**Hand-over after the visit to the bridge inspection contractor**

They inspect road and rail bridges and want to stop hiring lifting platforms. They need a multirotor drone that flies close to the structure without touching it and brings back colour and thermal pictures. We expect to build 20 a year.

**Flight**
- 18 minutes of hover on 85% of the charge, at 44.4 V and about 2 kW.
- It flies on two of the packs they already own and charge: 22.2 V, 16 Ah, 190 × 66 × 76 mm, 1.95 kg each. Packs are changed on site without tools.
- Take-off mass 12 kg, because one person lifts it.
- If one motor stops, it must still come down under control.
- It must hold its position under a deck, where satellite signals fail.

**Size**
- No more than 1.5 m wide with the rotors turning, to pass between girders, and 700 mm high.
- For the van, the body must pack down to fit a space 800 × 800 mm, with hand tools at most.

**Pictures**
- A 20 megapixel colour camera and a 640 × 512 thermal camera, looking the same way.
- View from straight down to 25° above the horizon and 120° to each side, held level while the aircraft tilts 30°.

**Loads and surroundings**
- 3 g in flight, and a level touchdown at 1 m/s.
- Outdoors, with dew and drips from the deck. They don't fly in rain.
- Ground crew must be able to cut battery power by hand, and see that it is cut.

**Money**
They will pay about €30,000. We need to build it for €14,000, with no more than €2,000 of tooling in all.

# The design

**What the brief fixes**

The two packs weigh 3.9 kg and hold 710 Wh. 85% of that over 18 minutes is 2 kW, so hover power is the first budget. The second is the load on the frame: full thrust on one arm, 3 g on the packs, and the touchdown.

**Four arms, eight rotors**

Four large rotors would be simplest, but one stopped motor then means a crash. Eight rotors on eight arms avoid the loss of stacked rotors. Inside 1.5 m, though, their discs shrink to about 440 mm and touch, which closes the gap at the nose where the cameras want to hang, and there are eight arms to take off. I choose four arms in an X with a rotor above and below each tip, and accept the loss.

The motors sit 600 mm from the centre with 457 mm propellers. The width is 2 × (424.3 + 228.5) = 1,306 mm. Neighbouring discs stay 392 mm apart, and the camera gimbal swings between the front two with over 100 mm to spare.

**Aluminium, and what it weighs**

Carbon plate and tube would bring the aircraft to about 12.9 kg. They cost several times as much, and laminate doesn't take self-clinching nuts. The price decides: laser-cut 6061 plates and thin 7075 tubes. My estimate is then 13.7 kg, and I size everything for that.

**Hover and motors**

Each rotor lifts 13.7 × 9.81 / 8 = 16.8 N. Ideal power is 16.8^1.5 / √(2 × 1.225 × 0.164) = 109 W. With 1.28 for stacking and a figure of merit of 0.65 it is 214 W at the shaft. At 85% motor and controller efficiency, eight take 2.0 kW.

At 4,500 rpm that is 0.45 N m. The bought motor gives 0.7 N m continuously and 1.0 N m at its peak, at 6,500 rpm. Thrust there is 16.8 × (6,500/4,500)² = 35 N. If one motor stops and the arms go on sharing the weight equally, its partner must lift 33.6 N, only 4% less on estimated figures, so that isn't shown.

At full throttle the motors take 8 × 800 / 44.4 = 144 A, close under the 150 A main fuse, whose time-current curve has to be checked.

**Arms that unplug**

Folding arms were the other choice. With all four on one level, the front and rear arm of a side would fold on to the same line. So each arm parts at 200 mm radius, in a slit coupler with two pins that set its angle and two key screws that keep the tubes in. An electrical plug sits inside the joint. Coiled leads let the arm draw out 80 mm before it is unplugged.

A 40 × 0.8 mm tube has nearly twice the stiffness of a 30 × 1 mm tube for 8% more metal. Full thrust of a pair is 70 N. At the outer root clamp, 460 mm inboard, that is 32 N m. With the pin hole taken off, the section sees about 37 MPa, and roughly three times that at the edge of the hole. 7075-T6 yields at about 460 MPa.

**Hub and battery**

Two 2 mm plates, 48 mm apart, hold the arm clamps between them. A moulded shell would use up the tooling money on its own.

The battery box hangs below on two 12 mm rails. Bolting it straight to the plate would be lighter, but the 34 mm gap carries the main leads and lets the power board drop 30 mm on its tray to bare its plugs. In a touchdown the packs pull 420 N, or 105 N on each of four clamps. The rail bends over 32.5 mm: 3.4 N m on 88 mm³ is 39 MPa.

The packs are strapped to a drawer. Two captive knurled screws free it, and the packs are unplugged when it is 40 mm out.

**Landing**

Retracting legs would clear the view but need drives. Fixed legs splay 25° to skids 650 mm apart. The skids end 12 mm behind the gimbal's yaw axis, which leaves the view ahead free.

Foam sleeves, thick underneath, leave 10 mm under the tees. Stopping from 1 m/s in 10 mm peaks at v²/s = 100 m/s², or 11 g with the weight: about 750 N a leg. The legs stand 73 mm behind the mass centre, which adds 55 N m fore and aft to the 112 N m sideways at the bracket. The 35 × 0.8 mm tube then sees 125 N m on 718 mm³, about 180 MPa with the thrust along it.

**Seeing and steering**

Under a deck the aircraft steers by a lidar, six range sensors and a navigation camera. The lidar and rangers stand on 100 mm posts, so the rangers look out 83 mm above the plane of the upper blades.

The gimbal has three direct-drive motors, because gears would add play. Its plate stands on four rubber bobbins, which keeps them in compression. At 30° of tilt the yaw motor holds at most 0.24 kg × 77 mm × 9.81 × 0.5 = 0.09 N m, against 0.2 N m rated.

**Processes for 20 a year**

- Plates are laser-cut; the box, drawer, nose beam and gimbal arms are cut and bent from 5052.
- Clamps, couplers and leg brackets are milled, posts turned, tubes sawn.
- The sensor ring and camera housing are printed in ASA.

Motors, controllers, propellers, cameras, lidar and radios are bought.

**Wiring and stopping**

Plus and minus run side by side, so that their fields largely cancel at the compass. Two fused feeds supply the flight controller separately. A red loop key on top breaks the battery lead; an arming button and the radio stop the motors.

**Assembly and service**

1. Rails, spacers and nose beam go on the lower plate; arm stubs drop into their clamps and the upper plate closes the hub.
2. Power tray, battery box and legs follow from below.
3. Arm tips are stacked on the bench, then plugged in.
4. Avionics, sensor ring and gimbal go on; packs, propellers and key come last.

**Check against the brief**

The model that follows is in aluminium, and doesn't have the lighter build that the mass calls for yet. That holds up its release.

- Hover, 18 minutes at 2 kW: missed on paper. The sum leaves nothing for the electronics, about 50 W, which cut it to 17.5 minutes, and a more cautious 2.5 kW gives 14 minutes. At 12 kg the motors need (12 / 13.7)^1.5 = 0.82 of the power: 21 minutes, but 17 on the cautious figure, still a miss; hover power has to be measured before the lighter build is settled.
- 44.4 V from their packs: met, 2 × 22.2 V; the buyer has yet to confirm AS150 sockets and 146 A.
- Mass 12 kg: missed, at an estimated 13.7 kg. About half of this is the price of aluminium. Plates and tubes, about 2 kg, must go to carbon, which saves 0.8 kg, and the other 0.9 kg must come off the remaining parts. Where, and with what fastenings and price within the €14,000, has to be worked out first, and so has the strength of the pinned and slit tube ends, as the sums above are for aluminium.
- One motor stopped: to be tested; the partner has 4% to spare at most, and needs 0.9 N m where 0.7 N m is its continuous rating. The flight controller then shifts load to the neighbouring arms and idles one motor of the opposite arm, so that the aircraft doesn't spin: six motors lift 134.4 / 6 = 22.4 N each, at 0.6 N m. If hover takes the cautious 2.5 kW, that becomes 0.75 N m, and only at 12 kg does it fall within the rating, at 0.66 N m.
- Position under a deck: missed overhead, as no sensor looks up to measure the gap to the deck; one must be added. The rest is to be tested. The mast sways at about 130 Hz at best, and real joints bring that nearer the rotors' 75 to 108 turns a second.
- Width 1.5 m: met, 1,306 mm. Height 700 mm: met, 621 mm.
- Body 800 × 800 mm: met, about 700 × 690 mm with the arms off, using two hex keys.
- Packs without tools: met, with two knurled screws, straps and plugs.
- Cameras: both fitted. View: missed. The gimbal turns from 120° down to 55° up and 150° to each side, but even with the aircraft level the front motors block the sight line 74° to each side, about 3° to 21° up. The pitch stops stand that wide for the 30° of tilt: at 90° down and 30° up, the view ahead would stop at the horizon with the nose down, and at 60° down with the nose up. The camera has room for that, as its corners turn 38 mm from the pitch axis and the nearest lead passes at 40 mm. The view is missed at 30° of tilt too: at 55° up the nose beam starts about 13° above the line of sight ahead, where it has to be checked against the lenses' field, and it blocks the colour camera at 120° to the right. Roll has 40° each way. Rotors enter the picture when it looks up and sideways, and skids when it looks down and sideways; soffits are seen only at a slant. Whether turning the nose to the subject will do instead is a question for the buyer; if not, the gimbal must hang lower and further forward.
- 3 g in flight: 115 N from the packs, 29 N a clamp, well under the touchdown load; the whole aircraft is to be tested.
- Touchdown at 1 m/s: to be tested. The inner leg bolts reach 129 N m / (2 × 20 mm) + 55 N m / (2 × 23 mm) = 4.4 kN, and stainless M4 yields at about 3.9 kN. So the leg bolts are high-tensile, class 8.8, which yield at 640 MPa × 8.78 mm² = 5.6 kN, at some cost in rust. The same load twists each leg with 55 N m × sin 25° = 23 N m, and whether its slit lower end and its joint with the skid hold that is to be tested. The skids bend harder: 416 N on the front sleeve, 277 mm from the tee, makes 320 MPa on 357 mm³. The holes in legs and skids, which these sums leave out, have to be worked out first.
- Dew and drips: to be tested. The flight controller's sockets are sealed and screws stainless except the legs' aluminium thumb screws and the leg bolts, which are zinc-plated, but the avionics lie open. Varnished boards and other sealed plugs aren't in the model yet.
- Power cut by hand: met, once the rotors are stopped: the red key pulls out, and its empty socket shows it. Each speed controller has its own fuse on the back of the arm plug, or a short could burn its supply lead behind the main fuse; a single fuse for the arm would stop both its motors. The fuses are 25 A: three quarters of that, 18.75 A, covers the 18 A at full throttle. Whether the main fuse saves the thicker leads from the power board to the plug has to be checked.
- Cost: not costed; a priced parts list must show the €14,000, and the €2,000 of tooling, before release. Stock sheet and tube, bought drives and printing without moulds serve it.

design.py (build123d, millimetres) builds the pieces and their assembly, and ends with product, the parts list, where each made piece names the folder of its shop programs. Its other words: bodies: what moves as one, the first standing still; joins: how the copies of a body hold; joints: a tree, each at 0 in the pose drawn; cables: drawn only; order: each copy with the way it comes from, and how far; show: about six seconds of the product at work; yearly: how many are made in a year; spec: the ratings, loads, sizes and flows of such a product; drives: what moves each axis; tools: tool points with their payload; balances: it walks, flies, swims or balances. Part 1 of 3:

FILE: design.py
"""Bridge inspection multirotor: four arms, eight coaxial rotors, lidar mast and a three-axis camera gimbal. The nose is +x."""
import math

from build123d import *



# ---- Holes
M3, M3_CORE, M3_CLEAR = 3, 2.5, 3.4
M4, M4_CORE, M4_CLEAR = 4, 3.3, 4.5
CLINCH_HOLE, INSERT_HOLE, INSERT_L = 4.2, 4, 6
GROMMET_HOLE, GROMMET_BORE, GROMMET_D = 12, 8, 16
EDGE = 0.4  # lead-in chamfer of bores and spigots
SLIT = 1.5
PIN_D, PIN_HOLE, KEYWAY = 3, 2.98, 3.1  # ISO 2338 dowels, their reamed seats, and the holes and notches in which they clock a tube
KEY_PIN_L, PILOT_PIN_L, PIN_CORE = 8, 6, 2.8
STANDOFF_L, TRAY_STANDOFF_L = 8, 10
RIB = 0.3  # how far the ribs of rubber plugs and bushes are pressed back in their holes
CLIP_W, CLIP_WALL = 9, 1.2  # nylon P-clips
MAINS, LOOM, BRANCH, PHASE, COAX, FEED, SIGNAL = 6.5, 3.8, 3.2, 2.6, 2.6, 3, 2  # 8, 12, 14 and 16 AWG, aerial lead, two-core 22 AWG, twisted signal leads

# ---- Hub
Z_ARM, HUB_GAP, PLATE = 414, 48, 2
Z_FLOOR, Z_UPPER = Z_ARM - HUB_GAP / 2, Z_ARM + HUB_GAP / 2
Z_LOWER, Z_TOP = Z_FLOOR - PLATE, Z_UPPER + PLATE
HUB_HALF, HUB_SIDE = 130, 94
TAIL_HALF, TAIL_UPPER, TAIL_LOWER = 58, -245, -195
EAR_Y, EAR_FRONT = 158, -60
POST_D, POST_THREAD, POST_DRILL = 6, 8, 11
SPACER_AT = [(x, s * y) for x, y in ((22, 122), (-22, 122), (122, 55), (-185, 38)) for s in (1, -1)]
LOWER_WINDOWS = [(-12, 103, 96, 24), (-12, -103, 96, 24), (-92, 0, 42, 76), (-152, 0, 50, 70), (108, 0, 18, 36)]  # x, y, length, width
UPPER_WINDOWS = [(-155, 0, 52, 76), (0, 91, 72, 44), (0, -85, 70, 40), (106, 0, 30, 76), (-84, 0, 44, 56), (-201, 0, 24, 60)]
ARM_WINDOW_R, ARM_WINDOW = 113, (36, 24)
UPPER_GROMMETS = [(24, 38), (-24, 38), (-24, -38), (24, -38), (0, 38)]
TRAY, TRAY_SCREWS, TRAY_OPENING = (56, 130), (40, 120), 108  # the distribution board lowers 30 on its tray, between the flanges of the battery box, to bare its plugs
COAX_CLIP_R = 126
MAIN_Y = 11  # the two main leads run this far off the centre line
POWER_INLETS, INLET_D = [(18, MAIN_Y), (-12, MAIN_Y)], 4.4  # plus, minus; plated holes for the 8 AWG leads

# ---- Arms
ARM_ANGLES = (45, 135, 225, 315)
MOTOR_R = 600
ARM_D, TUBE_WALL = 40, 0.8
STUB_R, JOINT_R, TIP_R = 76, 200, 562
ROOT_CLAMP_R, TIP_CLAMP_R = (85, 140), (518, 554)
CLAMP_W, CLAMP_T, CLAMP_BOLT, CLAMP_GAP = 56, 6, 24, 0.8
CLAMP_HOLE_D, CLAMP_HOLE_AT, PIN_OUT = 7, (17, 18.5), 2.5  # lightening holes; how far the pin of each half stands into its plate
COUPLER_L, COUPLER_D, COUPLER_BORE = 70, 44, ARM_D + 0.05
COUPLER_LUG_W, COUPLER_LUG_Z, COUPLER_RIB_W, COUPLER_RIB_Z = 11, -27.5, 8, 25
COUPLER_SCREW_X, COUPLER_SCREW_Z, COUPLER_SEAT, COUPLER_SEAT_D = (-29, -9, 9, 29), -23.6, 5, 6.2
COUPLER_THREAD, TUBE_GAP = 8, 1  # depth of the pinch threads; room between the two tubes
COUPLER_PIN_X, COUPLER_KEY_X = 6, 22  # each tube stops on a pin in its notch, which clocks it, and a key screw through its wall keeps it in
ARM_PLUG, ARM_SOCKET_L, ARM_PLUG_L, ARM_POLE_Y = (21, 10.5), 32, 24, 5.5  # XT90 (2+2): supply and two throttle lines; the plug stands out of the coupler's mouth
ARM_FUSE, ARM_FUSE_Y = (8, 10, 18), 6  # two fuses on the back of the plug's plus contact, one for each speed controller, beside the throttle lines
CARRIER_L, CARRIER_H, CARRIER_D = 10, 20, ARM_D - 2 * TUBE_WALL - 0.3
STUB_END, TUBE_START = JOINT_R - TUBE_GAP / 2, JOINT_R + TUBE_GAP / 2
MARKER_R, MARKER_L, MARKER_D, MARKER_BORE = 340, 65, 44, ARM_D + 0.4

# ---- Arm tips
MOTOR_PLATE_T, MOTOR_PLATE_W, MOTOR_PLATE_NOSE = 2.5, 76, 34
Z_MOTOR = HUB_GAP / 2 + MOTOR_PLATE_T
CHEEK_L, CHEEK_T, CHEEK_Y, CHEEK_SCREW_X = 48, 6, 32, 19
CHEEK_SLOT, CHEEK_SLOT_Z, CHEEK_THREAD = (28, 11), 13, (7, 9.5)
CHEEK_SIDE_SLOT = (22, 7)
ESC_SIZE, ESC_SCREW_X = (46, 15, 30), 11
MOTOR_D, MOTOR_H, MOTOR_BOSS, MOTOR_PCD = 64, 44, 4, 32  # base: four M3 on a 32 mm circle
STATOR_D, STATOR_BORE, STATOR_Z, STATOR_H, SLOTS, POLES = 58, 39, 16, 14, 24, 22
YOKE, TOOTH_W, SHOE, COIL, AIR_GAP, MAGNET_W, CAN_WALL = 2, 2.8, 1.2, (5.6, 5.4), 0.4, 6, 1.4
BASE_H, BASE_FLOOR = 7, 2.5
BEARING_D, BEARING_W, BEARING_Z, SHAFT_D, MOTOR_TUBE_D = 15, 5, (3, 29), 6, 19  # 696 bearings
PROP_D, PROP_PITCH, PROP_HUB_D, PROP_HUB_H = 457, 155, 26, 9
PROP_PILOT, PROP_SCREW_X = 4, 6  # 4 mm pilot and two M3 screws 12 mm apart
PROP_CAP_D, PROP_CAP_H, PROP_CAP_EDGE, PROP_CAP_BORE = 24, 3, 1, PROP_PILOT + 0.2
BLADE = [(9, 14, 6.5), (26, 20, 5.5), (55, 35, 4.5), (90, 43, 4), (130, 39, 3.2), (170, 31, 2.6), (205, 22, 2), (222, 13, 1.4), (PROP_D / 2, 6, 1)]  # radius, chord, thickness
PROP_HEADINGS = (-40, -30, 0, 20, -10, -20, 10, 30)

# ---- Landing gear
LEG_X, LEG_Y, LEG_SPLAY, LEG_D = -80, 156, 25, 35
SKID_D, SKID_REAR, SKID_FRONT, SLEEVE_D, SLEEVE_L, SKID_PLUG_D = 25, -272, 362, 40, 125, 30
SLEEVE_DROP = 5  # the sleeves are thick underneath: foam and skids give 10 before a tee meets the ground, enough for a touchdown at 1 m/s
Z_SKID = SLEEVE_D / 2 + SLEEVE_DROP
LEG_SPAN = (Z_LOWER - Z_SKID) / math.cos(math.radians(LEG_SPLAY))
SKID_Y = LEG_Y + LEG_SPAN * math.sin(math.radians(LEG_SPLAY))
LEG_TOP, TEE_NECK = -12, 55
LEG_L = LEG_SPAN + LEG_TOP - TEE_NECK
LEG_SLIT = (2, 60)  # long enough for the thumb screw to close the leg on the tee
BRACKET_PIN_Z, TEE_PIN_Z, LEG_PIN_R = -29, 6, 15.5  # pins that clock the leg in its bracket and the tee in the leg; where the upper pin ends
BRACKET_W, BRACKET_FOOT, BRACKET_DEPTH, BRACKET_SEAT, BRACKET_BACK = 52, -46, 22, 29, 16
BRACKET_SCREW_X, BRACKET_SCREW_IN = 9, (8, 23)
BRACKET_NECK, BRACKET_ROOF = 32, -6  # above the leg the bracket narrows to the width of its bolts
BRACKET_THREAD, CAP_THREAD = (9.5, 12.5), (10.5, 13)  # tapped and drilled depths
CAP_H, CAP_DEPTH, CAP_SCREW_X, CAP_SCREW_Z = 32, 21, 22, (-41, -21)
LEG_BLOCK, LEG_BLOCK_BORE, BLOCK_PIN_X, BLOCK_PIN_OUT, BLOCK_PIN_SEAT = (28, 25), 14, 10.5, 1.8, (6, 7.5)
TEE_L, TEE_W, TEE_D, TEE_TOP, TEE_FLAT = 46, 36, 30, 16, -4
TEE_SPIGOT_D, TEE_SPIGOT_L, TEE_HOLLOW, TEE_BORE = LEG_D - 2 * TUBE_WALL - 0.3, 32, 24, SKID_D + 0.2
TEE_SEAT, TEE_PIN_HOLE = (6.5, 1.5), 2.95  # the seat of the skid bolt's head; the bolt works in shear and is only snug
COLLAR_D, COLLAR_H, COLLAR_BORE, COLLAR_Z = 43, 16, LEG_D + 0.05, 3
COLLAR_LUG, COLLAR_LUG_W, COLLAR_SCREW_X, COLLAR_SLIT = 34, 14, 28, 3  # the slit closes by 1.6 to grip the tee
TEE_KEY_Z, COLLAR_RIB_W, COLLAR_RIB_Y = 14, 8, 22.5  # a key screw in a rib of the collar passes the walls of leg and tee, and keeps the skid on

# ---- Rails and battery box
RAIL_D, RAIL_WALL, RAIL_Y, RAIL_DROP = 12, 1, 77.5, 17  # payload rails: 12 mm tubes, 155 mm apart
RAIL_CLAMP_W, RAIL_CLAMP_T, RAIL_CLAMP_LOW, RAIL_BORE = 20, 8, -13.5, RAIL_D + 0.05
RAIL_SCREW_Y, RAIL_PINCH_Z, RAIL_THREAD = 6, -9.5, (8, 10)
HANGER_X = (-95, 20)
Z_RAIL = Z_LOWER - RAIL_DROP
BOX_X, BOX_L, BOX_W, BOX_H, BOX_T, BOX_FLANGE = -37.5, 205, 184, 120, 1.2, 25
Z_BOX = Z_RAIL - RAIL_DROP - BOX_H
BOX_CLAMP_X = 90
END_H, END_FLANGE, END_SCREW_X, END_SCREW_Z = 112, 20, 12, 35
END_PLAY, BOX_HOLE, BOX_CORNER = 0.3, 3.8, 4  # play at each side of the ends, and holes with room for the scatter of the bends
END_FOOT_W, BOX_WINDOWS, DRIVER_HOLE = 156, [(-46, 0, 68, 80), (40, 0, 68, 80)], 8  # the front wall stands on the floor while it is screwed on
JAMB_H, JAMB_Y, DOOR_SCREW_Y, M4_CLINCH_HOLE = 100, 72.5, 80.5, 5.4  # two jambs guide the drawer, and its door seats on them
PACK, PACK_Y, PAD_T = (190, 66, 76), 34, 3
PACK_SOCKET_X, PACK_SOCKET_Y = -80, 13  # the sockets clear the box when the drawer is 40 out
FUSE, FUSE_X, FUSE_Z, FUSE_SCREW = (68, 28, 20), 18, 102, 22  # main fuse on the wall above the packs
CLIP_X, CLIP_Y = -26, 73  # the clip under the flange holds the minus lead beside the plus lead
STRAP_X, STRAP_W, STRAP_T = (-45, 45), 20, 1.5
DRAWER_T, DRAWER_LIP, DRAWER_NECK, DRAWER_FRONT = 1, 20, 130, PACK[0] / 2 + PAD_T  # the packs are strapped to a drawer outside the aircraft
DRAWER_Y, DRAWER_SIDE = PACK_Y + PACK[1] / 2 + STRAP_T + 0.2, (-95, 93)  # inner face and ends of its side lips
TONGUE_Z, TONGUE_H, TONGUE_OUT, TONGUE_SLOT = 13, 8, 2, (3, 9)  # the lips end in tongues that enter the front wall
STRAP_SLOT, STRAP_SLOT_Z, STRAP_TAIL = (STRAP_W + 4, 4), 11, 34
DOOR_W, DOOR_Z, HAND_HOLE, HAND_Z = 180, (8, 117), (96, 22), 96
BUMPER, BUMPER_Z = (DRAWER_NECK - 6, 15), 12  # foam on the front lip, on which the packs stop
RETAINER_HOLE, RETAINER_H, DOOR_SCREW_L = 7.9, 5, 5.5
VENTS, VENT, VENT_PITCH, VENT_Z = 6, (60, 8), 22, 48  # cooling slots at both ends of the packs
STUB_AERIAL_AT = (68, -78)

# ---- Mast
MAST_R, MAST_L = 56, 100
Z_MAST = Z_TOP + MAST_L
MOUNT_BASE, MOUNT_R, MOUNT_H, FRAME_W, FRAME_T, FRAME_DEPTH = 4, 68, 58, 44, 4, 20
FRAME_RIB, FRAME_CORNER, FRAME_ARCH = 2.4, 7, (28, 10, 10)  # ribs behind each frame; the opening under it: foot, crown, height
RANGER, RANGER_Z, RANGER_NOSE, RANGER_SCREW = (18, 30, 30), 36, 21, 11.5
RANGER_LEAD_R, RANGER_HOOD = 54, (14, 24, 11)
LIDAR_D, LIDAR_BASE_H, LIDAR_HEAD_H, LIDAR_CAP_H, LIDAR_PCD = 76, 55, 17, 4, 56

# ---- Avionics
CONTROLLER = (84, 44, 22)
SOCKET, SOCKET_WALL = (8, 6, 3), 0.8  # keyed sockets of the signal and low-voltage plugs
THROTTLE_Z, FEED_Y = 13, 16  # the flight controller's sockets at its sides and on top
RANGER_PORTS = [(34, 0), (17, 5), (-17, 5), (-34, 0), (-17, -5), (17, -5)]
REAR_PORTS = {"receiver": (12, 16), "computer": (2, 16), "satellite": (-8, 16), "altimeter": (-12, 8), "button": (10, 8)}  # y, height
COMPUTER_PORTS = {"supply": (32, 22), "controller": (2, 13), "lidar": (-8, 22), "gimbal": (-28, 13), "radio": (-34, 22)}  # y, height
COMPUTER_X, COMPUTER, COMPUTER_EARS = -155, (96, 86, 34), (72, 98)
DECK_POSTS = (120, 100)
Z_DECK = Z_TOP + HUB_GAP
GNSS_X, GNSS_D, GNSS_H, RECEIVER = -185, 56, 16, (40, 28, 13)
RECEIVER_AT, WHIP_X, WHIP_L, WHIP_LEAN = (-120, 36), 12, 85, 45  # the whip stands between the beams of two rangers
UNIT_SCREW = 10  # half the spacing of the two screws under each small unit
RADIO_AT, RADIO, RADIO_SCREW_X = (-15, -112), (146, 36, 26), (-35, 55)
SEAM = 0.6
ALTIMETER_AT, ALTIMETER, ALTIMETER_BARREL = (-226, -28), (30, 30, 44), 36
BUTTON_AT, BUTTON_D = (-230, 25), 8
ISOLATOR_X, ISOLATOR_HOLE, ISOLATOR_SCREW_Y = 68, (22, 40), 26
SENSOR_SCREWS = [(-7, 13), (7, 13)]
BOARD_T = 1.6
POWER_BOARD, POWER_CORNER, POWER_HOLES = 100, 22, (40, 86)
REGULATOR_Y, REGULATOR_BOARD, REGULATOR_HOLES, PLUG_STRIP = 104, (130, 50), (120, 40), 8
OUTLET_R = 40  # pins of the XT60 outlets on the diagonals
REGULATOR_X, REGULATOR_INLET_X, REGULATOR_PLUG_Y = (-48, -16, 16, 48), (-32, 32), -27
FEED_OUTLET_X, FEED_OUTLET_Y = (-7, 7), UPPER_GROMMETS[-1][1]  # on the distribution board

# ---- Nose and gimbal
NOSE_FROM, NOSE_TO, NOSE_W, NOSE_H = 86, 340, 84, 18
NOSE_SCREWS = [(x, y) for x in (93, 123) for y in (-28, 28)]
Z_NOSE = Z_FLOOR + PLATE
GIMBAL_BOX_X, GIMBAL_BOX = 154, (40, 56, 20)
GIMBAL_PORT_Z, GIMBAL_PORTS = 13, {"navigation": 20, "roll": 10, "pitch": 0, "camera": -10, "yaw": -20}  # sockets along its front
GIMBAL_INLET_Y = 20  # supply and data sockets at its back
SLOPE, SLOPE_X, SLOPE_L, SLOPE_W, SLOPE_FOOT, SLOPE_T = 45, 218, 138, 58, 38, 4
NAV_PANEL = (30, 12)
SLOPE_SCREWS = [(x, y) for x in (-31, -14) for y in (-18, 18)]
NAV_CAMERA, NAV_AT, NAV_SCREW = (50, 50, 42), 107, 18
GIMBAL_X, Z_GIMBAL, CAMERA_DIP = 302, Z_ARM - 98, 45
DAMPER_AT, DAMPER_D, DAMPER_H, YAW_HOLE = 26, 12, 15, 52
Z_DAMPED = Z_NOSE + DAMPER_H
GM_D, GM_H, GM_BASE, GM_BORE, GM_PCD = 40, 22, 8, 9, 24  # gimbal motors: four M3 on a 24 mm circle at both ends
GIMBAL_T, GIMBAL_W = 3, 36
YAW_RISE = Z_DAMPED - GM_H - Z_GIMBAL
ROLL_BACK, PITCH_SIDE = 77, 46
YAW_LEAD_Z, YAW_DIP_Z, ROLL_LEAD_X = 50, 59, -34  # the leads run close under the yaw arm, above the sweep of the camera
BUNDLE_D, BUNDLE_X = 5, -40  # their clip
HOUSING_W, HOUSING_H, HOUSING_FRONT, HOUSING_BACK, HOUSING_CHAMFER, HOUSING_WALL = 80, 52, 13, -35, 12, 3
CAMERA_SIDE = -8  # with HOUSING_FRONT and PITCH_SIDE it balances the camera about pitch and roll, and leaves room for the leads
FACE_SCREW = (HOUSING_W - 11, HOUSING_H - 11)
MODULE, MODULE_Y, LENS_D, MODULE_SCREW = (22, 27, 27), 14.5, 20, 10
GYRO = (6, 30, 22)

UP = (Align.CENTER, Align.CENTER, Align.MIN)
UNDER = (Align.CENTER, Align.CENTER, Align.MAX)
FLIP, TO_X, FROM_X, TO_Y, FROM_Y = Rot(180, 0, 0), Rot(0, 90, 0), Rot(0, -90, 0), Rot(-90, 0, 0), Rot(90, 0, 0)
XZ = Plane(origin=(0, 0, 0), x_dir=(1, 0, 0), z_dir=(0, -1, 0))


def polar(r, angle):
    return r * math.cos(math.radians(angle)), r * math.sin(math.radians(angle))


def ring(r, count, start=0):
    return [polar(r, start + 360 * k / count) for k in range(count)]


def corners(length, width, x=0, y=0):
    return [(x + i * length / 2, y + j * width / 2) for i in (-1, 1) for j in (-1, 1)]


def on_arms(r, side):
    return [tuple(Vector(r, side).rotate(Axis.Z, a))[:2] for a in ARM_ANGLES]


CLAMP_BOLTS = [p for r in ROOT_CLAMP_R for s in (1, -1) for p in on_arms(r, s * CLAMP_BOLT)]
CLAMP_PINS = [p for r in ROOT_CLAMP_R for p in on_arms(r, 0)]
LEG_BOLTS = [(LEG_X + i * BRACKET_SCREW_X, s * (LEG_Y - inward)) for s in (-1, 1) for inward in BRACKET_SCREW_IN for i in (-1, 1)]
HANGER_SCREWS = [(x, s * RAIL_Y + i * RAIL_SCREW_Y) for x in HANGER_X for s in (-1, 1) for i in (-1, 1)]
BLOCKS_AT = [(LEG_X, s * (LEG_Y - sum(BRACKET_SCREW_IN) / 2)) for s in (-1, 1)]
BLOCK_PINS = [(-BLOCK_PIN_X, 0), (BLOCK_PIN_X, 0)]
BOX_SCREWS = [(x, y + i * RAIL_SCREW_Y) for x, y in corners(2 * BOX_CLAMP_X, 2 * RAIL_Y) for i in (-1, 1)]
LOWER_GROMMETS = [(ISOLATOR_X, -MAIN_Y), (ISOLATOR_X, MAIN_Y)]
COAX_CLIP_AT = polar(COAX_CLIP_R, ARM_ANGLES[3])
SENSOR_HOLES = [(ISOLATOR_X + x, MAIN_Y + y) for x, y in SENSOR_SCREWS]
MAST_AT, DECK_AT = ring(MAST_R, 6, 30), corners(*DECK_POSTS, COMPUTER_X)
RADIO_HOLES = [(RADIO_AT[0] + x, RADIO_AT[1]) for x in RADIO_SCREW_X]
UPPER_STANDOFFS = [*corners(*COMPUTER_EARS, COMPUTER_X), *corners(*REGULATOR_HOLES, 0, REGULATOR_Y), *RADIO_HOLES]
UNIT_HOLES = [(0, -UNIT_SCREW), (0, UNIT_SCREW)]
ALTIMETER_HOLES = [(ALTIMETER_AT[0] + x, ALTIMETER_AT[1] + y) for x, y in UNIT_HOLES]
ISOLATOR_HOLES = [(0, -ISOLATOR_SCREW_Y), (0, ISOLATOR_SCREW_Y)]
MOTOR_HOLES, GM_HOLES, LIDAR_HOLES = ring(MOTOR_PCD / 2, 4, 45), ring(GM_PCD / 2, 4, 45), ring(LIDAR_PCD / 2, 4, 45)
PROP_HOLES = [(-PROP_SCREW_X, 0), (PROP_SCREW_X, 0)]
CHEEK_HOLES = [(-CHEEK_SCREW_X, 0), (CHEEK_SCREW_X, 0)]
ESC_HOLES = [(-ESC_SCREW_X, 0), (ESC_SCREW_X, 0)]
CAP_HOLES = [(s * CAP_SCREW_X, z) for s in (-1, 1) for z in CAP_SCREW_Z]
PINCH_HOLES = [(x, -COUPLER_SCREW_Z) for x in COUPLER_SCREW_X]
COUPLER_PINS, COUPLER_KEYS = ([(-x, 0), (x, 0)] for x in (COUPLER_PIN_X, COUPLER_KEY_X))
NOTCH = COUPLER_PIN_X - TUBE_GAP / 2  # from a tube's end to the middle of its pin
STUB_PINS, STUB_KEY = [(r - STUB_R, 0) for r in ROOT_CLAMP_R], [(JOINT_R - COUPLER_KEY_X - STUB_R, 0)]
TUBE_PINS, TUBE_KEY = [(r - TUBE_START, 0) for r in TIP_CLAMP_R], [(JOINT_R + COUPLER_KEY_X - TUBE_START, 0)]
LEG_PIN_X, LEG_NOTCH = LEG_L - LEG_TOP + BRACKET_PIN_Z, TEE_PIN_Z + 1
LEG_HOLES = [(TEE_KEY_Z, 0), (LEG_PIN_X, 0)]
CLAMP_HOLES = [(s * CLAMP_HOLE_AT[0], CLAMP_HOLE_AT[1]) for s in (-1, 1)]
DECK_UNITS_AT = [(GNSS_X, 0), RECEIVER_AT]
MODULES_AT = [(CAMERA_SIDE + s * MODULE_Y, 0) for s in (-1, 1)]
BRACKET_HOLES = [(s * BRACKET_SCREW_X, y) for s in (-1, 1) for y in BRACKET_SCREW_IN]
BLOCK_HOLES = corners(2 * BRACKET_SCREW_X, BRACKET_SCREW_IN[1] - BRACKET_SCREW_IN[0])
RAIL_HOLES = [(0, -RAIL_SCREW_Y), (0, RAIL_SCREW_Y)]
FUSE_HOLES = [(-FUSE_SCREW, 0), (FUSE_SCREW, 0)]
RANGER_HOLES = [(-RANGER_SCREW, -RANGER_SCREW), (RANGER_SCREW, RANGER_SCREW)]
MODULE_HOLES = [(-MODULE_SCREW, -MODULE_SCREW), (MODULE_SCREW, MODULE_SCREW)]
NAV_HOLES, DAMPER_HOLES = corners(2 * NAV_SCREW, 2 * NAV_SCREW), corners(2 * DAMPER_AT, 2 * DAMPER_AT)
Z_PROP = MOTOR_H + MOTOR_BOSS
ON_SLOPE = Rot(0, -SLOPE, 0)  # the camera bracket's underside; x runs up the slope
LEAD_HOLES = [Pos(-ROLL_BACK, 0, YAW_LEAD_Z) * TO_X, Pos(ROLL_LEAD_X, PITCH_SIDE, 0) * FROM_Y]  # in the yaw arm and the roll arm
FUSE_FACE, CLIP_FACE = Pos(FUSE_X, BOX_W / 2 - BOX_T, FUSE_Z) * FROM_Y, Pos(CLIP_X, CLIP_Y, BOX_H - BOX_T) * FLIP  # inner faces of the battery box
DOOR_FACE = Location(Plane((-BOX_L / 2 - DRAWER_T, 0, 0), x_dir=(0, -1, 0), z_dir=(-1, 0, 0)))  # the outside of the drawer's door; y is the height
DOOR_HOLES = [(s * DOOR_SCREW_Y, BOX_H / 2 - BOX_T) for s in (-1, 1)]
BRACKET_TOP = Rot(LEG_SPLAY, 0, 0)  # the level face of the leaning leg bracket
COLLAR_KEY = Pos(0, COLLAR_RIB_Y, TEE_KEY_Z - COLLAR_Z) * TO_Y  # the seat of the key screw on the leg collar


# ---- Features

def holes(face, points, d, depth):
    """Round holes that go down from the XY plane of the place `face`."""
    with Locations(face), Locations(*points):
        Cylinder(d / 2, depth, align=UNDER, mode=Mode.SUBTRACT)


def tapped(face, points, d, thread, drilled):
    holes(face, points, d, thread)
    holes(face, points, {M3: M3_CORE, M4: M4_CORE}[d], drilled)


def lead_in(face, d):
    """The chamfer at the mouth of a bore."""
    with Locations(face):
        Cone(d / 2 - EDGE, d / 2 + EDGE, 2 * EDGE, align=UNDER, mode=Mode.SUBTRACT)


def sockets(face, points):
    """Shrouds with a keyway, for the plugs of the leads."""
    with Locations(face), Locations(*points):
        Box(*SOCKET, align=UP)
        Box(SOCKET[0] - 2 * SOCKET_WALL, SOCKET[1] - 2 * SOCKET_WALL, SOCKET[2], align=UP, mode=Mode.SUBTRACT)
        Box(2, *SOCKET[1:], align=(Align.CENTER, Align.MIN, Align.MIN), mode=Mode.SUBTRACT)


def end_sockets(x, ports):
    """Sockets at (y, height) on the front (x > 0) or back face of a case."""
    side = math.copysign(1, x)
    sockets(Location(Plane((x, 0, 0), x_dir=(0, side, 0), z_dir=(side, 0, 0))), [(side * y, z) for y, z in ports])


def pierce(points, d):
    with Locations(*points):
        Circle(d / 2, mode=Mode.SUBTRACT)


def windows(rows, radius=6):
    for x, y, length, width in rows:
        with Locations((x, y)):
            RectangleRounded(length, width, radius, mode=Mode.SUBTRACT)


def notch(face, x, end, width):
    """A slot through a tube's wall, from a round end at x out past the tube's end."""
    with BuildSketch(Plane(face)) as slot:
        with Locations((end, 0)):
            SlotCenterToCenter(2 * abs(x - end), width)
    extrude(slot.sketch, amount=-3 * TUBE_WALL, mode=Mode.SUBTRACT)


def clip_centre(d):
    """Where a P-clip holds its lead: beside the screw, and off the face."""
    return d / 2 + CLIP_WALL + 4.5, d / 2 + CLIP_WALL


def keel(d, half, level):
    """The flanks that run from a flat, `half` wide to each side at height `level`, tangent to a circle of diameter d."""
    turn = math.degrees(math.atan2(level, half) + math.acos(d / 2 / math.hypot(half, level)) * (1 if level < -d / 2 else -1))
    x, y = polar(d / 2, turn)
    return [(-x, y), (-half, level), (half, level), (x, y)]


def bend_radius(t):
    return t if t < 3 else t + 1


def folded(plane, points, t):
    """The section of a bent sheet along its middle line."""
    with BuildSketch(plane) as section:
        with BuildLine():
            FilletPolyline(*points, radius=bend_radius(t) + t / 2)
        trace(line_width=t)
    return section.sketch


def tube(d, start, end, wall=TUBE_WALL):
    with BuildSketch(Plane.YZ.offset(start)) as section:
        Circle(d / 2)
        Circle(d / 2 - wall, mode=Mode.SUBTRACT)
    extrude(section.sketch, amount=end - start)


def hub_outline(tail):
    half = [(HUB_HALF, HUB_SIDE), (HUB_SIDE, HUB_HALF), (EAR_FRONT + 16, HUB_HALF), (EAR_FRONT, EAR_Y), (2 * LEG_X - EAR_FRONT, EAR_Y), (2 * LEG_X - EAR_FRONT, HUB_HALF - 6),
            (-HUB_HALF, HUB_SIDE), (-HUB_HALF, TAIL_HALF + 14), (-HUB_HALF - 14, TAIL_HALF), (tail, TAIL_HALF)]
    with BuildSketch() as outline:
        Polygon(*half, *[(x, -y) for x, y in reversed(half)], align=None)
        fillet(outline.vertices(), 6)
        pierce(CLAMP_BOLTS + CLAMP_PINS + SPACER_AT, M3_CLEAR)
        pierce(LEG_BOLTS, M4_CLEAR)
    return outline.sketch


# ---- Hub

def make_lower_plate():
    with BuildPart() as plate:
        with BuildSketch():
            add(hub_outline(TAIL_LOWER))
            windows(LOWER_WINDOWS)
            windows([(0, 0, TRAY_OPENING, TRAY_OPENING)], 4)
            pierce([*HANGER_SCREWS, *NOSE_SCREWS, *SENSOR_HOLES, COAX_CLIP_AT], M3_CLEAR)
            pierce([(x + dx, y) for x, y in BLOCKS_AT for dx, _ in BLOCK_PINS], M3_CLEAR)
            pierce(corners(*TRAY_SCREWS), CLINCH_HOLE)
            pierce(LOWER_GROMMETS, GROMMET_HOLE)
        extrude(amount=PLATE)
    return plate.part


def make_board_tray():
    with BuildPart() as tray:
        with BuildSketch():
            RectangleRounded(*TRAY, 6)
            windows([(0, -20, 36, 26)])
            pierce(corners(*TRAY_SCREWS), M3_CLEAR)
            pierce(corners(*POWER_HOLES), CLINCH_HOLE)
            pierce(POWER_INLETS, GROMMET_HOLE)
        extrude(amount=PLATE)
    return tray.part


def make_upper_plate():
    with BuildPart() as plate:
        with BuildSketch():
            add(hub_outline(TAIL_UPPER))
            windows(UPPER_WINDOWS)
            with PolarLocations(ARM_WINDOW_R, 4, ARM_ANGLES[0]):
                RectangleRounded(*ARM_WINDOW, 6, mode=Mode.SUBTRACT)
            windows([(ISOLATOR_X, 0, *ISOLATOR_HOLE)], 2)
            pierce(MAST_AT + DECK_AT + ALTIMETER_HOLES + [(ISOLATOR_X, y) for _, y in ISOLATOR_HOLES], M3_CLEAR)
            pierce(UPPER_STANDOFFS, CLINCH_HOLE)
            pierce(UPPER_GROMMETS, GROMMET_HOLE)
            pierce([BUTTON_AT], BUTTON_D + 0.4)
        extrude(amount=PLATE)
    return plate.part


def post(length):
    with BuildPart() as rod:
        Cylinder(POST_D / 2, length, align=UP)
        chamfer(rod.edges().filter_by(GeomType.CIRCLE), EDGE)
        for end in (Pos(0, 0, length), FLIP):
            tapped(end, [(0, 0)], M3, POST_THREAD, POST_DRILL)
    return rod.part


def make_hub_spacer():
    return post(HUB_GAP)


def make_mast_post():
    return post(MAST_L)


def make_avionics_deck():
    with BuildPart() as deck:
        with BuildSketch():
            RectangleRounded(DECK_POSTS[0] + 14, DECK_POSTS[1] + 14, 7)
            windows([(-24, 40, 52, 18), (-24, -40, 52, 18), (32, -14, 44, 56)])
            pierce(corners(*DECK_POSTS) + [(x - COMPUTER_X, y + dy) for x, y in DECK_UNITS_AT for _, dy in UNIT_HOLES], M3_CLEAR)
        extrude(amount=PLATE)
    return deck.part


def make_controller_pad():
    with BuildPart() as pad:
        with BuildSketch():
            RectangleRounded(CONTROLLER[0] - 6, CONTROLLER[1] - 4, 4)
        extrude(amount=PAD_T)
    return pad.part


def make_distribution_board():
    with BuildPart() as board:
        with BuildSketch() as outline:
            Rectangle(POWER_BOARD, POWER_BOARD)
            chamfer(outline.vertices(), POWER_CORNER)
            pierce(corners(*POWER_HOLES), 3.2)
            pierce(POWER_INLETS, INLET_D)
        extrude(amount=BOARD_T)
    return board.part


def make_regulator_board():
    with BuildPart() as board:
        with BuildSketch():
            with Locations((0, -PLUG_STRIP / 2)):
                Rectangle(REGULATOR_BOARD[0], REGULATOR_BOARD[1] + PLUG_STRIP)
            pierce(corners(*REGULATOR_HOLES), 3.2)
        extrude(amount=BOARD_T)
    return board.part


# ---- Arms

def make_clamp_half():
    with BuildPart() as half:
        with BuildSketch(Plane.YZ):
            with Locations((0, CLAMP_GAP / 2)):
                Rectangle(CLAMP_W, (HUB_GAP - CLAMP_GAP) / 2, align=(Align.CENTER, Align.MIN))
            Circle(ARM_D / 2, mode=Mode.SUBTRACT)
            pierce(CLAMP_HOLES, CLAMP_HOLE_D)
        extrude(amount=CLAMP_T / 2, both=True)
        for face in (Pos(CLAMP_T / 2, 0, 0) * TO_X, Pos(-CLAMP_T / 2, 0, 0) * FROM_X):
            lead_in(face, ARM_D)
        holes(Pos(0, 0, HUB_GAP / 2), [(0, -CLAMP_BOLT), (0, CLAMP_BOLT)], M3_CLEAR, HUB_GAP)
        holes(Pos(0, 0, HUB_GAP / 2), [(0, 0)], PIN_HOLE, HUB_GAP)
    return half.part


def keyed_tube(length, pins, key, joint):
    """An arm tube; its holes for the clamps' pins and the key screw, and the notch at its end `joint`, lie in one line along the top."""
    top = Pos(0, 0, ARM_D / 2)
    with BuildPart() as arm:
        tube(ARM_D, 0, length)
        holes(top, pins, KEYWAY, 3 * TUBE_WALL)
        holes(top, key, M3_CLEAR, 3 * TUBE_WALL)
        notch(top, abs(joint - NOTCH), joint, KEYWAY)
    return arm.part


def make_arm_stub():
    return keyed_tube(STUB_END - STUB_R, STUB_PINS, STUB_KEY, STUB_END - STUB_R)


def make_arm_tube():
    return keyed_tube(TIP_R - TUBE_START, TUBE_PINS, TUBE_KEY, 0)


def make_arm_coupler():
    rib = Pos(0, 0, COUPLER_RIB_Z)
    with BuildPart() as coupler:
        with BuildSketch(Plane.YZ):
            Circle(COUPLER_D / 2)
            Polygon(*keel(COUPLER_D, COUPLER_LUG_W / 2, COUPLER_LUG_Z), align=None)
            Polygon(*keel(COUPLER_D, COUPLER_RIB_W / 2, COUPLER_RIB_Z)[::-1], align=None)
            Circle(COUPLER_BORE / 2, mode=Mode.SUBTRACT)
        extrude(amount=COUPLER_L / 2, both=True)
        for face in (Pos(COUPLER_L / 2, 0, 0) * TO_X, Pos(-COUPLER_L / 2, 0, 0) * FROM_X):
            lead_in(face, COUPLER_BORE)
        Box(COUPLER_L, SLIT, COUPLER_D, align=UNDER, mode=Mode.SUBTRACT)  # the one slit runs lengthwise, so the whole ring carries the bending
        holes(Pos(0, COUPLER_SEAT, 0) * TO_Y * FLIP, [(x, -z) for x, z in PINCH_HOLES], COUPLER_SEAT_D, COUPLER_D / 2)
        holes(Pos(0, COUPLER_SEAT, 0) * TO_Y, PINCH_HOLES, M3_CLEAR, COUPLER_SEAT)
        tapped(TO_Y, PINCH_HOLES, M3, COUPLER_THREAD, COUPLER_D / 2)
        holes(rib, COUPLER_PINS, PIN_HOLE, COUPLER_RIB_Z)
        holes(rib, COUPLER_KEYS, M3, COUPLER_RIB_Z)
    return coupler.part


def make_socket_carrier():
    with BuildPart() as carrier:
        with BuildSketch():
            Circle(CARRIER_D / 2)
            Rectangle(ARM_D, CARRIER_H, mode=Mode.INTERSECT)
            Rectangle(ARM_PLUG[0] + 0.3, ARM_PLUG[1] + 0.3, mode=Mode.SUBTRACT)
        extrude(amount=CARRIER_L)
    return carrier.part


def make_marker_sleeve():
    with BuildPart() as sleeve:
        Cylinder(MARKER_D / 2, MARKER_L, align=UP)
        chamfer(sleeve.edges().filter_by(GeomType.CIRCLE), 0.6)
        Cylinder(MARKER_BORE / 2, MARKER_L, align=UP, mode=Mode.SUBTRACT)
    return sleeve.part


def make_motor_plate():
    root = TIP_CLAMP_R[0] - MOTOR_R - 6
    half = [(MOTOR_PLATE_NOSE, 20), (CHEEK_L / 2, MOTOR_PLATE_W / 2), (-CHEEK_L / 2 - 2, MOTOR_PLATE_W / 2), (-CHEEK_L / 2 - 12, CLAMP_W / 2 + 2), (root, CLAMP_W / 2 + 2)]
    with BuildPart() as plate:
        with BuildSketch() as outline:
            Polygon(*half, *[(x, -y) for x, y in reversed(half)], align=None)
            fillet(outline.vertices(), 4)
            windows([(sum(TIP_CLAMP_R) / 2 - MOTOR_R, 0, 24, 42)])
            with PolarLocations(21, 4):  # cooling slots under the motor
                SlotOverall(18, 9, rotation=90, mode=Mode.SUBTRACT)
            pierce([(0, 0)], 16)
            pierce(MOTOR_HOLES + corners(2 * CHEEK_SCREW_X, 2 * CHEEK_Y) + [(r - MOTOR_R, s * CLAMP_BOLT) for r in TIP_CLAMP_R for s in (-1, 0, 1)], M3_CLEAR)
        extrude(amount=MOTOR_PLATE_T)
    return plate.part


def make_motor_cheek():
    with BuildPart() as cheek:
        with BuildSketch(XZ):
            Rectangle(CHEEK_L, HUB_GAP)
            with Locations((0, -CHEEK_SLOT_Z), (0, CHEEK_SLOT_Z)):
                SlotOverall(*CHEEK_SLOT, mode=Mode.SUBTRACT)
            with Locations(*CHEEK_HOLES):
                SlotOverall(*CHEEK_SIDE_SLOT, rotation=90, mode=Mode.SUBTRACT)
            pierce(ESC_HOLES, M3_CLEAR)
        extrude(amount=CHEEK_T / 2, both=True)
        for edge in (Pos(0, 0, HUB_GAP / 2), Pos(0, 0, -HUB_GAP / 2) * FLIP):
            tapped(edge, CHEEK_HOLES, M3, *CHEEK_THREAD)
    return cheek.part


def make_propeller_cap():
    with BuildPart() as cap:
        Cylinder(PROP_CAP_D / 2, PROP_CAP_H, align=UP)
        chamfer(cap.edges().sort_by(Axis.Z)[-1], PROP_CAP_EDGE)
        holes(Pos(0, 0, PROP_CAP_H), [(0, 0)], PROP_CAP_BORE, PROP_CAP_H)
        holes(Pos(0, 0, PROP_CAP_H), PROP_HOLES, M3_CLEAR, PROP_CAP_H)
    return cap.part


# ---- Landing gear: z runs up the leg, +y inboard

def make_leg_block():
    with BuildPart() as block:
        with BuildSketch():
            RectangleRounded(*LEG_BLOCK, 4)
            pierce([(0, 0)], LEG_BLOCK_BORE)
            pierce(BLOCK_HOLES, M4_CLEAR)
        extrude(amount=HUB_GAP)
        for d, depth in zip((PIN_HOLE, PIN_CORE), BLOCK_PIN_SEAT):
            holes(FLIP, BLOCK_PINS, d, depth)
    return block.part


def make_leg_bracket():
    split, seat = CLAMP_GAP / 2, Vector(polar(BRACKET_SEAT, LEG_SPLAY))
    with BuildPart() as bracket:
        with BuildSketch(Plane.YZ):
            Polygon((split, BRACKET_FOOT), (BRACKET_DEPTH, BRACKET_FOOT), seat + Vector(polar(BRACKET_BACK, LEG_SPLAY - 90)), seat, (split, split * math.tan(math.radians(LEG_SPLAY))), align=None)
        extrude(amount=BRACKET_W / 2, both=True)
        with Locations(*[(s * (BRACKET_NECK + BRACKET_W) / 2, 0, BRACKET_ROOF) for s in (-1, 1)]):
            Box(BRACKET_W, 2 * BRACKET_W, BRACKET_W, align=UP, mode=Mode.SUBTRACT)
        holes(Pos(0, 0, LEG_TOP), [(0, 0)], LEG_D, -BRACKET_FOOT)
        lead_in(Pos(0, 0, BRACKET_FOOT) * FLIP, LEG_D)
        tapped(Pos(0, split, 0) * FROM_Y, CAP_HOLES, M4, *CAP_THREAD)
        holes(FROM_Y, [(0, BRACKET_PIN_Z)], PIN_HOLE, BRACKET_W)
        tapped(BRACKET_TOP, BRACKET_HOLES, M4, *BRACKET_THREAD)
    return bracket.part


def make_leg_cap():
    with BuildPart() as cap:
        with BuildSketch(Plane.XY.offset(BRACKET_FOOT)):
            with Locations((0, -CLAMP_GAP / 2)):
                Rectangle(BRACKET_W, CAP_DEPTH - CLAMP_GAP / 2, align=(Align.CENTER, Align.MAX))
            Circle(LEG_D / 2, mode=Mode.SUBTRACT)
        extrude(amount=CAP_H)
        for face in (Pos(0, 0, BRACKET_FOOT) * FLIP, Pos(0, 0, BRACKET_FOOT + CAP_H)):
            lead_in(face, LEG_D)
        holes(Pos(0, -CAP_DEPTH, 0) * FROM_Y, CAP_HOLES, M4_CLEAR, CAP_DEPTH)
    return cap.part


def make_leg():
    inboard = Pos(0, -LEG_D / 2, 0) * FROM_Y
    with BuildPart() as leg:
        tube(LEG_D, 0, LEG_L)
        notch(Pos(0, 0, LEG_D / 2), LEG_SLIT[1] - LEG_SLIT[0] / 2, 0, LEG_SLIT[0])
        notch(inboard, LEG_NOTCH, 0, KEYWAY)
        holes(inboard, LEG_HOLES, M3_CLEAR, 3 * TUBE_WALL)
    return leg.part


def make_leg_collar():
    with BuildPart() as collar:
        with BuildSketch() as outline:
            Circle(COLLAR_D / 2)
            Rectangle(COLLAR_LUG, COLLAR_LUG_W, align=(Align.MIN, Align.CENTER))
            fillet(outline.vertices().group_by(Axis.X)[-2], 3.5)
            fillet(outline.vertices().group_by(Axis.X)[-1], 1.5)
            Polygon(*keel(COLLAR_D, COLLAR_RIB_W / 2, COLLAR_RIB_Y)[::-1], align=None)
            Circle(COLLAR_BORE / 2, mode=Mode.SUBTRACT)
            Rectangle(COLLAR_LUG, COLLAR_SLIT, align=(Align.MIN, Align.CENTER), mode=Mode.SUBTRACT)
        extrude(amount=COLLAR_H)
        for face in (FLIP, Pos(0, 0, COLLAR_H)):
            lead_in(face, COLLAR_BORE)
        holes(Pos(0, -COLLAR_LUG_W / 2, 0) * FROM_Y, [(COLLAR_SCREW_X, COLLAR_H / 2)], M4_CLEAR, COLLAR_LUG_W / 2)
        holes(FROM_Y, [(COLLAR_SCREW_X, COLLAR_H / 2)], M4, COLLAR_LUG_W / 2)
        holes(COLLAR_KEY, [(0, 0)], M3, COLLAR_RIB_Y)
    return collar.part


def make_skid_tee():
    with BuildPart() as tee:
        with BuildSketch(Plane.YZ):
            Circle(TEE_D / 2)
            Polygon(*keel(TEE_D, TEE_W / 2, TEE_FLAT)[::-1], align=None)
            with Locations((0, TEE_FLAT)):
                Rectangle(TEE_W, TEE_TOP - TEE_FLAT, align=(Align.CENTER, Align.MIN))
        extrude(amount=TEE_L / 2, both=True)
        with Locations((0, 0, TEE_TOP)):
            Cylinder(LEG_D / 2, TEE_NECK - TEE_TOP, align=UP)
        with Locations((0, 0, TEE_NECK)):
            Cylinder(TEE_SPIGOT_D / 2, TEE_SPIGOT_L, align=UP)
        chamfer(tee.edges().sort_by(Axis.Z)[-1], EDGE)
        holes(Pos(TEE_L / 2, 0, 0) * TO_X, [(0, 0)], TEE_BORE, TEE_L)
        for face in (Pos(TEE_L / 2, 0, 0) * TO_X, Pos(-TEE_L / 2, 0, 0) * FROM_X):
            lead_in(face, TEE_BORE)
        holes(Pos(0, 0, TEE_NECK + TEE_SPIGOT_L), [(0, 0)], TEE_HOLLOW, TEE_NECK + TEE_SPIGOT_L)
        holes(Pos(0, TEE_W / 2, 0) * TO_Y, [(0, 0)], M3_CLEAR, TEE_W)
        holes(Pos(0, TEE_W / 2, 0) * TO_Y, [(0, -TEE_NECK - TEE_PIN_Z)], TEE_PIN_HOLE, TEE_W / 2)
        holes(Pos(0, TEE_W / 2, 0) * TO_Y, [(0, -TEE_NECK - TEE_KEY_Z)], M3_CLEAR, TEE_W / 2)
        holes(Pos(0, TEE_W / 2, 0) * TO_Y, [(0, 0)], *TEE_SEAT)
    return tee.part


def make_skid():
    with BuildPart() as skid:
        tube(SKID_D, SKID_REAR, SKID_FRONT)
        holes(Pos(0, SKID_D / 2, 0) * TO_Y, [(0, 0)], M3_CLEAR, SKID_D)
    return skid.part


def make_skid_sleeve():
    with BuildPart() as sleeve:
        with BuildSketch(Plane.YZ):
            with Locations((0, -SLEEVE_DROP)):
                Circle(SLEEVE_D / 2)
            Circle(SKID_D / 2, mode=Mode.SUBTRACT)
        extrude(amount=SLEEVE_L)
    return sleeve.part


# ---- Rails and battery box

def make_rail():
    with BuildPart() as rail:
        tube(RAIL_D, -BOX_L / 2, BOX_L / 2, RAIL_WALL)
    return rail.part


def make_rail_clamp():
    with BuildPart() as clamp:
        with BuildSketch(Plane.YZ) as outline:
            with Locations((0, RAIL_CLAMP_LOW)):
                Rectangle(RAIL_CLAMP_W, RAIL_DROP - RAIL_CLAMP_LOW, align=(Align.CENTER, Align.MIN))
            fillet(outline.vertices().group_by(Axis.Y)[0], 1)
            Circle(RAIL_BORE / 2, mode=Mode.SUBTRACT)
            Rectangle(SLIT, RAIL_CLAMP_W, align=(Align.CENTER, Align.MAX), mode=Mode.SUBTRACT)
        extrude(amount=RAIL_CLAMP_T / 2, both=True)
        for face in (Pos(RAIL_CLAMP_T / 2, 0, 0) * TO_X, Pos(-RAIL_CLAMP_T / 2, 0, 0) * FROM_X):
            lead_in(face, RAIL_BORE)
        tapped(Pos(0, 0, RAIL_DROP), RAIL_HOLES, M3, *RAIL_THREAD)
        holes(Pos(0, -RAIL_CLAMP_W / 2, 0) * FROM_Y, [(0, RAIL_PINCH_Z)], M3_CLEAR, RAIL_CLAMP_W / 2)
        holes(FROM_Y, [(0, RAIL_PINCH_Z)], M3, RAIL_CLAMP_W / 2)
    return clamp.part


BOX_FOLD = [(s * y, z) for s, rows in ((-1, 1), (1, -1)) for y, z in [(BOX_W / 2 - BOX_FLANGE, BOX_H - BOX_T / 2), ((BOX_W - BOX_T) / 2, BOX_H - BOX_T / 2), ((BOX_W - BOX_T) / 2, BOX_T / 2)][::rows]]
END_FOLD = [(x, s * ((BOX_W - 3 * BOX_T) / 2 - END_PLAY)) for x, s in ((END_FLANGE, 1), (BOX_T / 2, 1), (BOX_T / 2, -1), (END_FLANGE, -1))]
JAMB_FOLD = [(END_FLANGE, (BOX_W - 3 * BOX_T) / 2), (BOX_T / 2, (BOX_W - 3 * BOX_T) / 2), (BOX_T / 2, JAMB_Y)]
LIP_FOLD = [(s * (DRAWER_Y + DRAWER_T / 2), z) for s, z in ((-1, DRAWER_LIP), (-1, DRAWER_T / 2), (1, DRAWER_T / 2), (1, DRAWER_LIP))]
DOOR_FOLD = [(x, z) for x, heights in ((-(BOX_L + DRAWER_T) / 2, (DRAWER_LIP, DRAWER_T / 2)), (DRAWER_FRONT + DRAWER_T / 2, (DRAWER_T / 2, DRAWER_LIP))) for z in heights]


def make_battery_box():
    with BuildPart() as box:
        extrude(folded(Plane.YZ, BOX_FOLD, BOX_T), amount=BOX_L / 2, both=True)
        fillet(box.edges().filter_by(Axis.Z).group_by(Axis.Z)[-1], BOX_CORNER)
        holes(Pos(0, 0, BOX_H), BOX_SCREWS, BOX_HOLE, BOX_T)
        holes(FUSE_FACE, FUSE_HOLES, M3_CLEAR, BOX_T)
        holes(CLIP_FACE, [(0, 0)], M3_CLEAR, BOX_T)
        holes(Pos(0, -BOX_W / 2, BOX_H / 2) * FROM_Y, corners(BOX_L - 2 * END_SCREW_X, 2 * END_SCREW_Z), BOX_HOLE, BOX_W)
        with BuildSketch():  # windows under the drawer, ways for a driver to the tray and the rail clamps, and the aerial's hole
            for x, y, length, width in BOX_WINDOWS:
                with Locations((x, y)):
                    RectangleRounded(length, width, 12)
            with Locations(*corners(*TRAY_SCREWS, -BOX_X)):
                Circle(DRIVER_HOLE / 2)
            with Locations(*corners(2 * BOX_CLAMP_X, 2 * RAIL_Y)):
                SlotCenterToCenter(2 * RAIL_SCREW_Y, 6, rotation=90)
            with Locations(STUB_AERIAL_AT):
                Circle(3.2)
        extrude(amount=BOX_T, mode=Mode.SUBTRACT)
    return box.part


def vents(height):
    with Locations((0, height)), GridLocations(VENT_PITCH, 0, VENTS, 1):
        SlotOverall(*VENT, rotation=90)


def make_box_end():
    floor = BOX_T - BOX_H / 2
    with BuildPart() as end:
        extrude(folded(Plane.XY, END_FOLD, BOX_T), amount=END_H / 2, both=True)
        fillet(end.edges().filter_by(Axis.Y).group_by(Axis.X)[-1], BOX_CORNER)
        with Locations((0, 0, floor)):
            Box(BOX_T, END_FOOT_W, -floor, align=(Align.MIN, Align.CENTER, Align.MIN))
        holes(Pos(0, -BOX_W / 2, 0) * FROM_Y, [(END_SCREW_X, -END_SCREW_Z), (END_SCREW_X, END_SCREW_Z)], CLINCH_HOLE, BOX_W)
        with BuildSketch(Plane.YZ):
            vents(floor + VENT_Z)
            with Locations(*[(s * (DRAWER_Y + DRAWER_T / 2), floor + TONGUE_Z) for s in (-1, 1)]):
                RectangleRounded(*TONGUE_SLOT, 0.5)
        extrude(amount=BOX_T, mode=Mode.SUBTRACT)
    return end.part


def make_door_jamb():
    with BuildPart() as jamb:
        extrude(folded(Plane.XY, JAMB_FOLD, BOX_T), amount=JAMB_H / 2, both=True)
        fillet(jamb.edges().filter_by(Axis.Y).group_by(Axis.X)[-1] + jamb.edges().filter_by(Axis.X).group_by(Axis.Y)[0], BOX_CORNER)
        holes(Pos(0, BOX_W / 2, 0) * TO_Y, [(END_SCREW_X, -END_SCREW_Z), (END_SCREW_X, END_SCREW_Z)], CLINCH_HOLE, 2 * BOX_T)
        holes(FROM_X, [(0, DOOR_SCREW_Y)], M4_CLINCH_HOLE, BOX_T)
    return jamb.part

def make_battery_drawer():
    tip, low, high = BOX_L / 2 + TONGUE_OUT, TONGUE_Z - TONGUE_H / 2, TONGUE_Z + TONGUE_H / 2
    with BuildPart() as drawer:
        extrude(folded(Plane.YZ.offset(DRAWER_SIDE[0]), LIP_FOLD, DRAWER_T), amount=DRAWER_SIDE[1] - DRAWER_SIDE[0])
        extrude(folded(XZ, DOOR_FOLD, DRAWER_T), amount=DRAWER_NECK / 2, both=True)
        fillet(drawer.edges().filter_by(lambda edge: abs(edge.length - DRAWER_T) < 0.01 and edge.center().X > 1 - BOX_L / 2).group_by(Axis.Z)[-1], 2)
        with BuildSketch(Plane(DOOR_FACE)):
            with Locations((0, sum(DOOR_Z) / 2)):
                RectangleRounded(DOOR_W, DOOR_Z[1] - DOOR_Z[0], BOX_CORNER)
        extrude(amount=-DRAWER_T)
        with BuildSketch(XZ.offset(DRAWER_Y), XZ.offset(-DRAWER_Y - DRAWER_T)):
            Polygon((DRAWER_SIDE[1], low), (tip - TONGUE_OUT, low), (tip, low + TONGUE_OUT), (tip, high - TONGUE_OUT), (tip - TONGUE_OUT, high), (DRAWER_SIDE[1], high), align=None)
        extrude(amount=DRAWER_T)
        with BuildSketch(XZ):
            with Locations(*[(x, STRAP_SLOT_Z) for x in STRAP_X]):
                RectangleRounded(*STRAP_SLOT, 1)
        extrude(amount=BOX_W / 2, both=True, mode=Mode.SUBTRACT)
        with BuildSketch(Plane(DOOR_FACE)):
            vents(VENT_Z)
            with Locations((0, HAND_Z)):
                SlotOverall(*HAND_HOLE)
        extrude(amount=-DRAWER_T, mode=Mode.SUBTRACT)
        holes(DOOR_FACE, DOOR_HOLES, RETAINER_HOLE, DRAWER_T)
    return drawer.part


def make_battery_pad():
    with BuildPart() as pad:
        with BuildSketch():
            RectangleRounded(PACK[0] - 4, 2 * PACK[1] - 6, 6)
        extrude(amount=PAD_T)
    return pad.part


def make_battery_bumper():
    with BuildPart() as bumper:
        with BuildSketch():
            RectangleRounded(*BUMPER, 2)
        extrude(amount=PAD_T)
    return bumper.part


# ---- Mast

def make_sensor_mount():
    foot, crown, rise = FRAME_ARCH
    with BuildPart() as frame:
        with BuildSketch(Plane.YZ.offset(MOUNT_R)) as front:
            Rectangle(FRAME_W, MOUNT_H, align=(Align.CENTER, Align.MIN))
            chamfer(front.vertices().group_by(Axis.Y)[-1], FRAME_CORNER)
            with Locations((0, MOUNT_BASE)):
                Polygon((-foot / 2, 0), (foot / 2, 0), (crown / 2, rise), (-crown / 2, rise), align=None, mode=Mode.SUBTRACT)
            with Locations((0, RANGER_Z)):
                RegularPolygon(RANGER_NOSE / 2 + 0.5, 8, major_radius=False, rotation=22.5, mode=Mode.SUBTRACT)
                pierce(RANGER_HOLES, M3_CLEAR)
        extrude(amount=-FRAME_T)
        with BuildSketch(XZ.offset(FRAME_W / 2 - FRAME_RIB), XZ.offset(-FRAME_W / 2)):
            Polygon((MOUNT_R - FRAME_DEPTH, 0), (MOUNT_R - FRAME_T, 0), (MOUNT_R - FRAME_T, MOUNT_H - FRAME_CORNER), (MOUNT_R - FRAME_DEPTH, MOUNT_BASE), align=None)
        extrude(amount=FRAME_RIB)
    with BuildPart() as mount:
        with BuildSketch():
            Polygon(*[tuple(Vector(MOUNT_R, s * FRAME_W / 2).rotate(Axis.Z, 60 * k))[:2] for k in range(6) for s in (-1, 1)], align=None)
        extrude(amount=MOUNT_BASE)
        with PolarLocations(0, 6):
            add(frame.part)
        holes(Pos(0, 0, MOUNT_BASE), MAST_AT + LIDAR_HOLES, M3_CLEAR, MOUNT_BASE)
        holes(Pos(0, 0, MOUNT_BASE), ring(RANGER_LEAD_R, 6), 14, MOUNT_BASE)
        holes(Pos(0, 0, MOUNT_BASE), [(0, 0)], 42, MOUNT_BASE)
    return mount.part


# ---- Nose and gimbal

NOSE_FOLD = [(s * (NOSE_W - PLATE) / 2, z) for s, z in ((-1, NOSE_H), (-1, PLATE / 2), (1, PLATE / 2), (1, NOSE_H))]
SLOPE_KNEE = -SLOPE_T / 2 * math.tan(math.radians(SLOPE / 2))
SLOPE_FOLD = [(-SLOPE_FOOT, SLOPE_T / 2), (SLOPE_KNEE, SLOPE_T / 2), tuple(Vector(SLOPE_L, SLOPE_T / 2).rotate(Axis.Z, SLOPE))[:2]]
YAW_FOLD = [(GIMBAL_W / 2, YAW_RISE - GIMBAL_T / 2), (-ROLL_BACK - GIMBAL_T / 2, YAW_RISE - GIMBAL_T / 2), (-ROLL_BACK - GIMBAL_T / 2, -GIMBAL_W / 2)]
ROLL_FOLD = [(GIMBAL_W / 2, PITCH_SIDE + GIMBAL_T / 2), (GM_H - ROLL_BACK + GIMBAL_T / 2, PITCH_SIDE + GIMBAL_T / 2), (GM_H - ROLL_BACK + GIMBAL_T / 2, -GIMBAL_W / 2)]
BUNDLE_CLIP = Pos(BUNDLE_X, clip_centre(BUNDLE_D)[0], YAW_RISE - GIMBAL_T) * FLIP  # under the yaw arm


def make_nose_beam():
    with BuildPart() as beam:
        extrude(folded(Plane.YZ.offset(NOSE_FROM), NOSE_FOLD, PLATE), amount=NOSE_TO - NOSE_FROM)
        fillet(beam.edges().filter_by(Axis.Y).group_by(Axis.Z)[-1], 5)
        top = Pos(0, 0, PLATE)
        holes(top, NOSE_SCREWS + [(SLOPE_X + x, y) for x, y in SLOPE_SCREWS] + [(GIMBAL_X + x, y) for x, y in DAMPER_HOLES] + [(GIMBAL_BOX_X, y) for _, y in UNIT_HOLES], M3_CLEAR, PLATE)
        holes(top, [(GIMBAL_X, 0)], YAW_HOLE, PLATE)
        holes(top, [(GIMBAL_X - 56, 0), (NOSE_FROM + 24, 0)], 42, PLATE)
    return beam.part


def make_camera_bracket():
    with BuildPart() as bracket:
        extrude(folded(XZ, SLOPE_FOLD, SLOPE_T), amount=SLOPE_W / 2, both=True)
        ends = bracket.edges().filter_by(GeomType.LINE).filter_by(lambda e: abs(e.length - SLOPE_T) < 0.01).sort_by(Axis.X)
        fillet([*ends[:2], *ends[-2:]], 5)
        holes(Pos(0, 0, SLOPE_T), SLOPE_SCREWS, M3_CLEAR, SLOPE_T)
        holes(ON_SLOPE * Pos(NAV_AT, 0, SLOPE_T), NAV_HOLES, M3_CLEAR, SLOPE_T)
        with BuildSketch(Plane(ON_SLOPE * Pos(33, 0))):  # cable window
            RectangleRounded(36, 16, 6)
        extrude(amount=SLOPE_T, mode=Mode.SUBTRACT)
    return bracket.part


def make_damper_plate():
    with BuildPart() as plate:
        with BuildSketch():
            RectangleRounded(2 * DAMPER_AT + DAMPER_D, 2 * DAMPER_AT + DAMPER_D, DAMPER_D / 2)
            pierce(DAMPER_HOLES + GM_HOLES, M3_CLEAR)
            pierce([(0, 0)], GROMMET_HOLE)
        extrude(amount=PLATE)
    return plate.part


def motor_seat(face):
    holes(face, GM_HOLES, M3_CLEAR, GIMBAL_T)
    holes(face, [(0, 0)], GROMMET_HOLE, GIMBAL_T)


def round_ends(arm):
    """The four corners at the two ends of a gimbal arm."""
    return arm.edges().filter_by(lambda e: e.length < 2 * GIMBAL_T and sum(abs(abs(c) - GIMBAL_W / 2) < 0.01 for c in e.center()) == 2)


def make_yaw_arm():
    with BuildPart() as arm:
        extrude(folded(XZ, YAW_FOLD, GIMBAL_T), amount=GIMBAL_W / 2, both=True)
        fillet(round_ends(arm), 14)
        motor_seat(Pos(0, 0, YAW_RISE))
        motor_seat(Pos(-ROLL_BACK, 0, 0) * TO_X)
        holes(LEAD_HOLES[0], [(0, 0)], GROMMET_HOLE, GIMBAL_T)
        holes(BUNDLE_CLIP, [(0, 0)], M3_CLEAR, GIMBAL_T)
    return arm.part
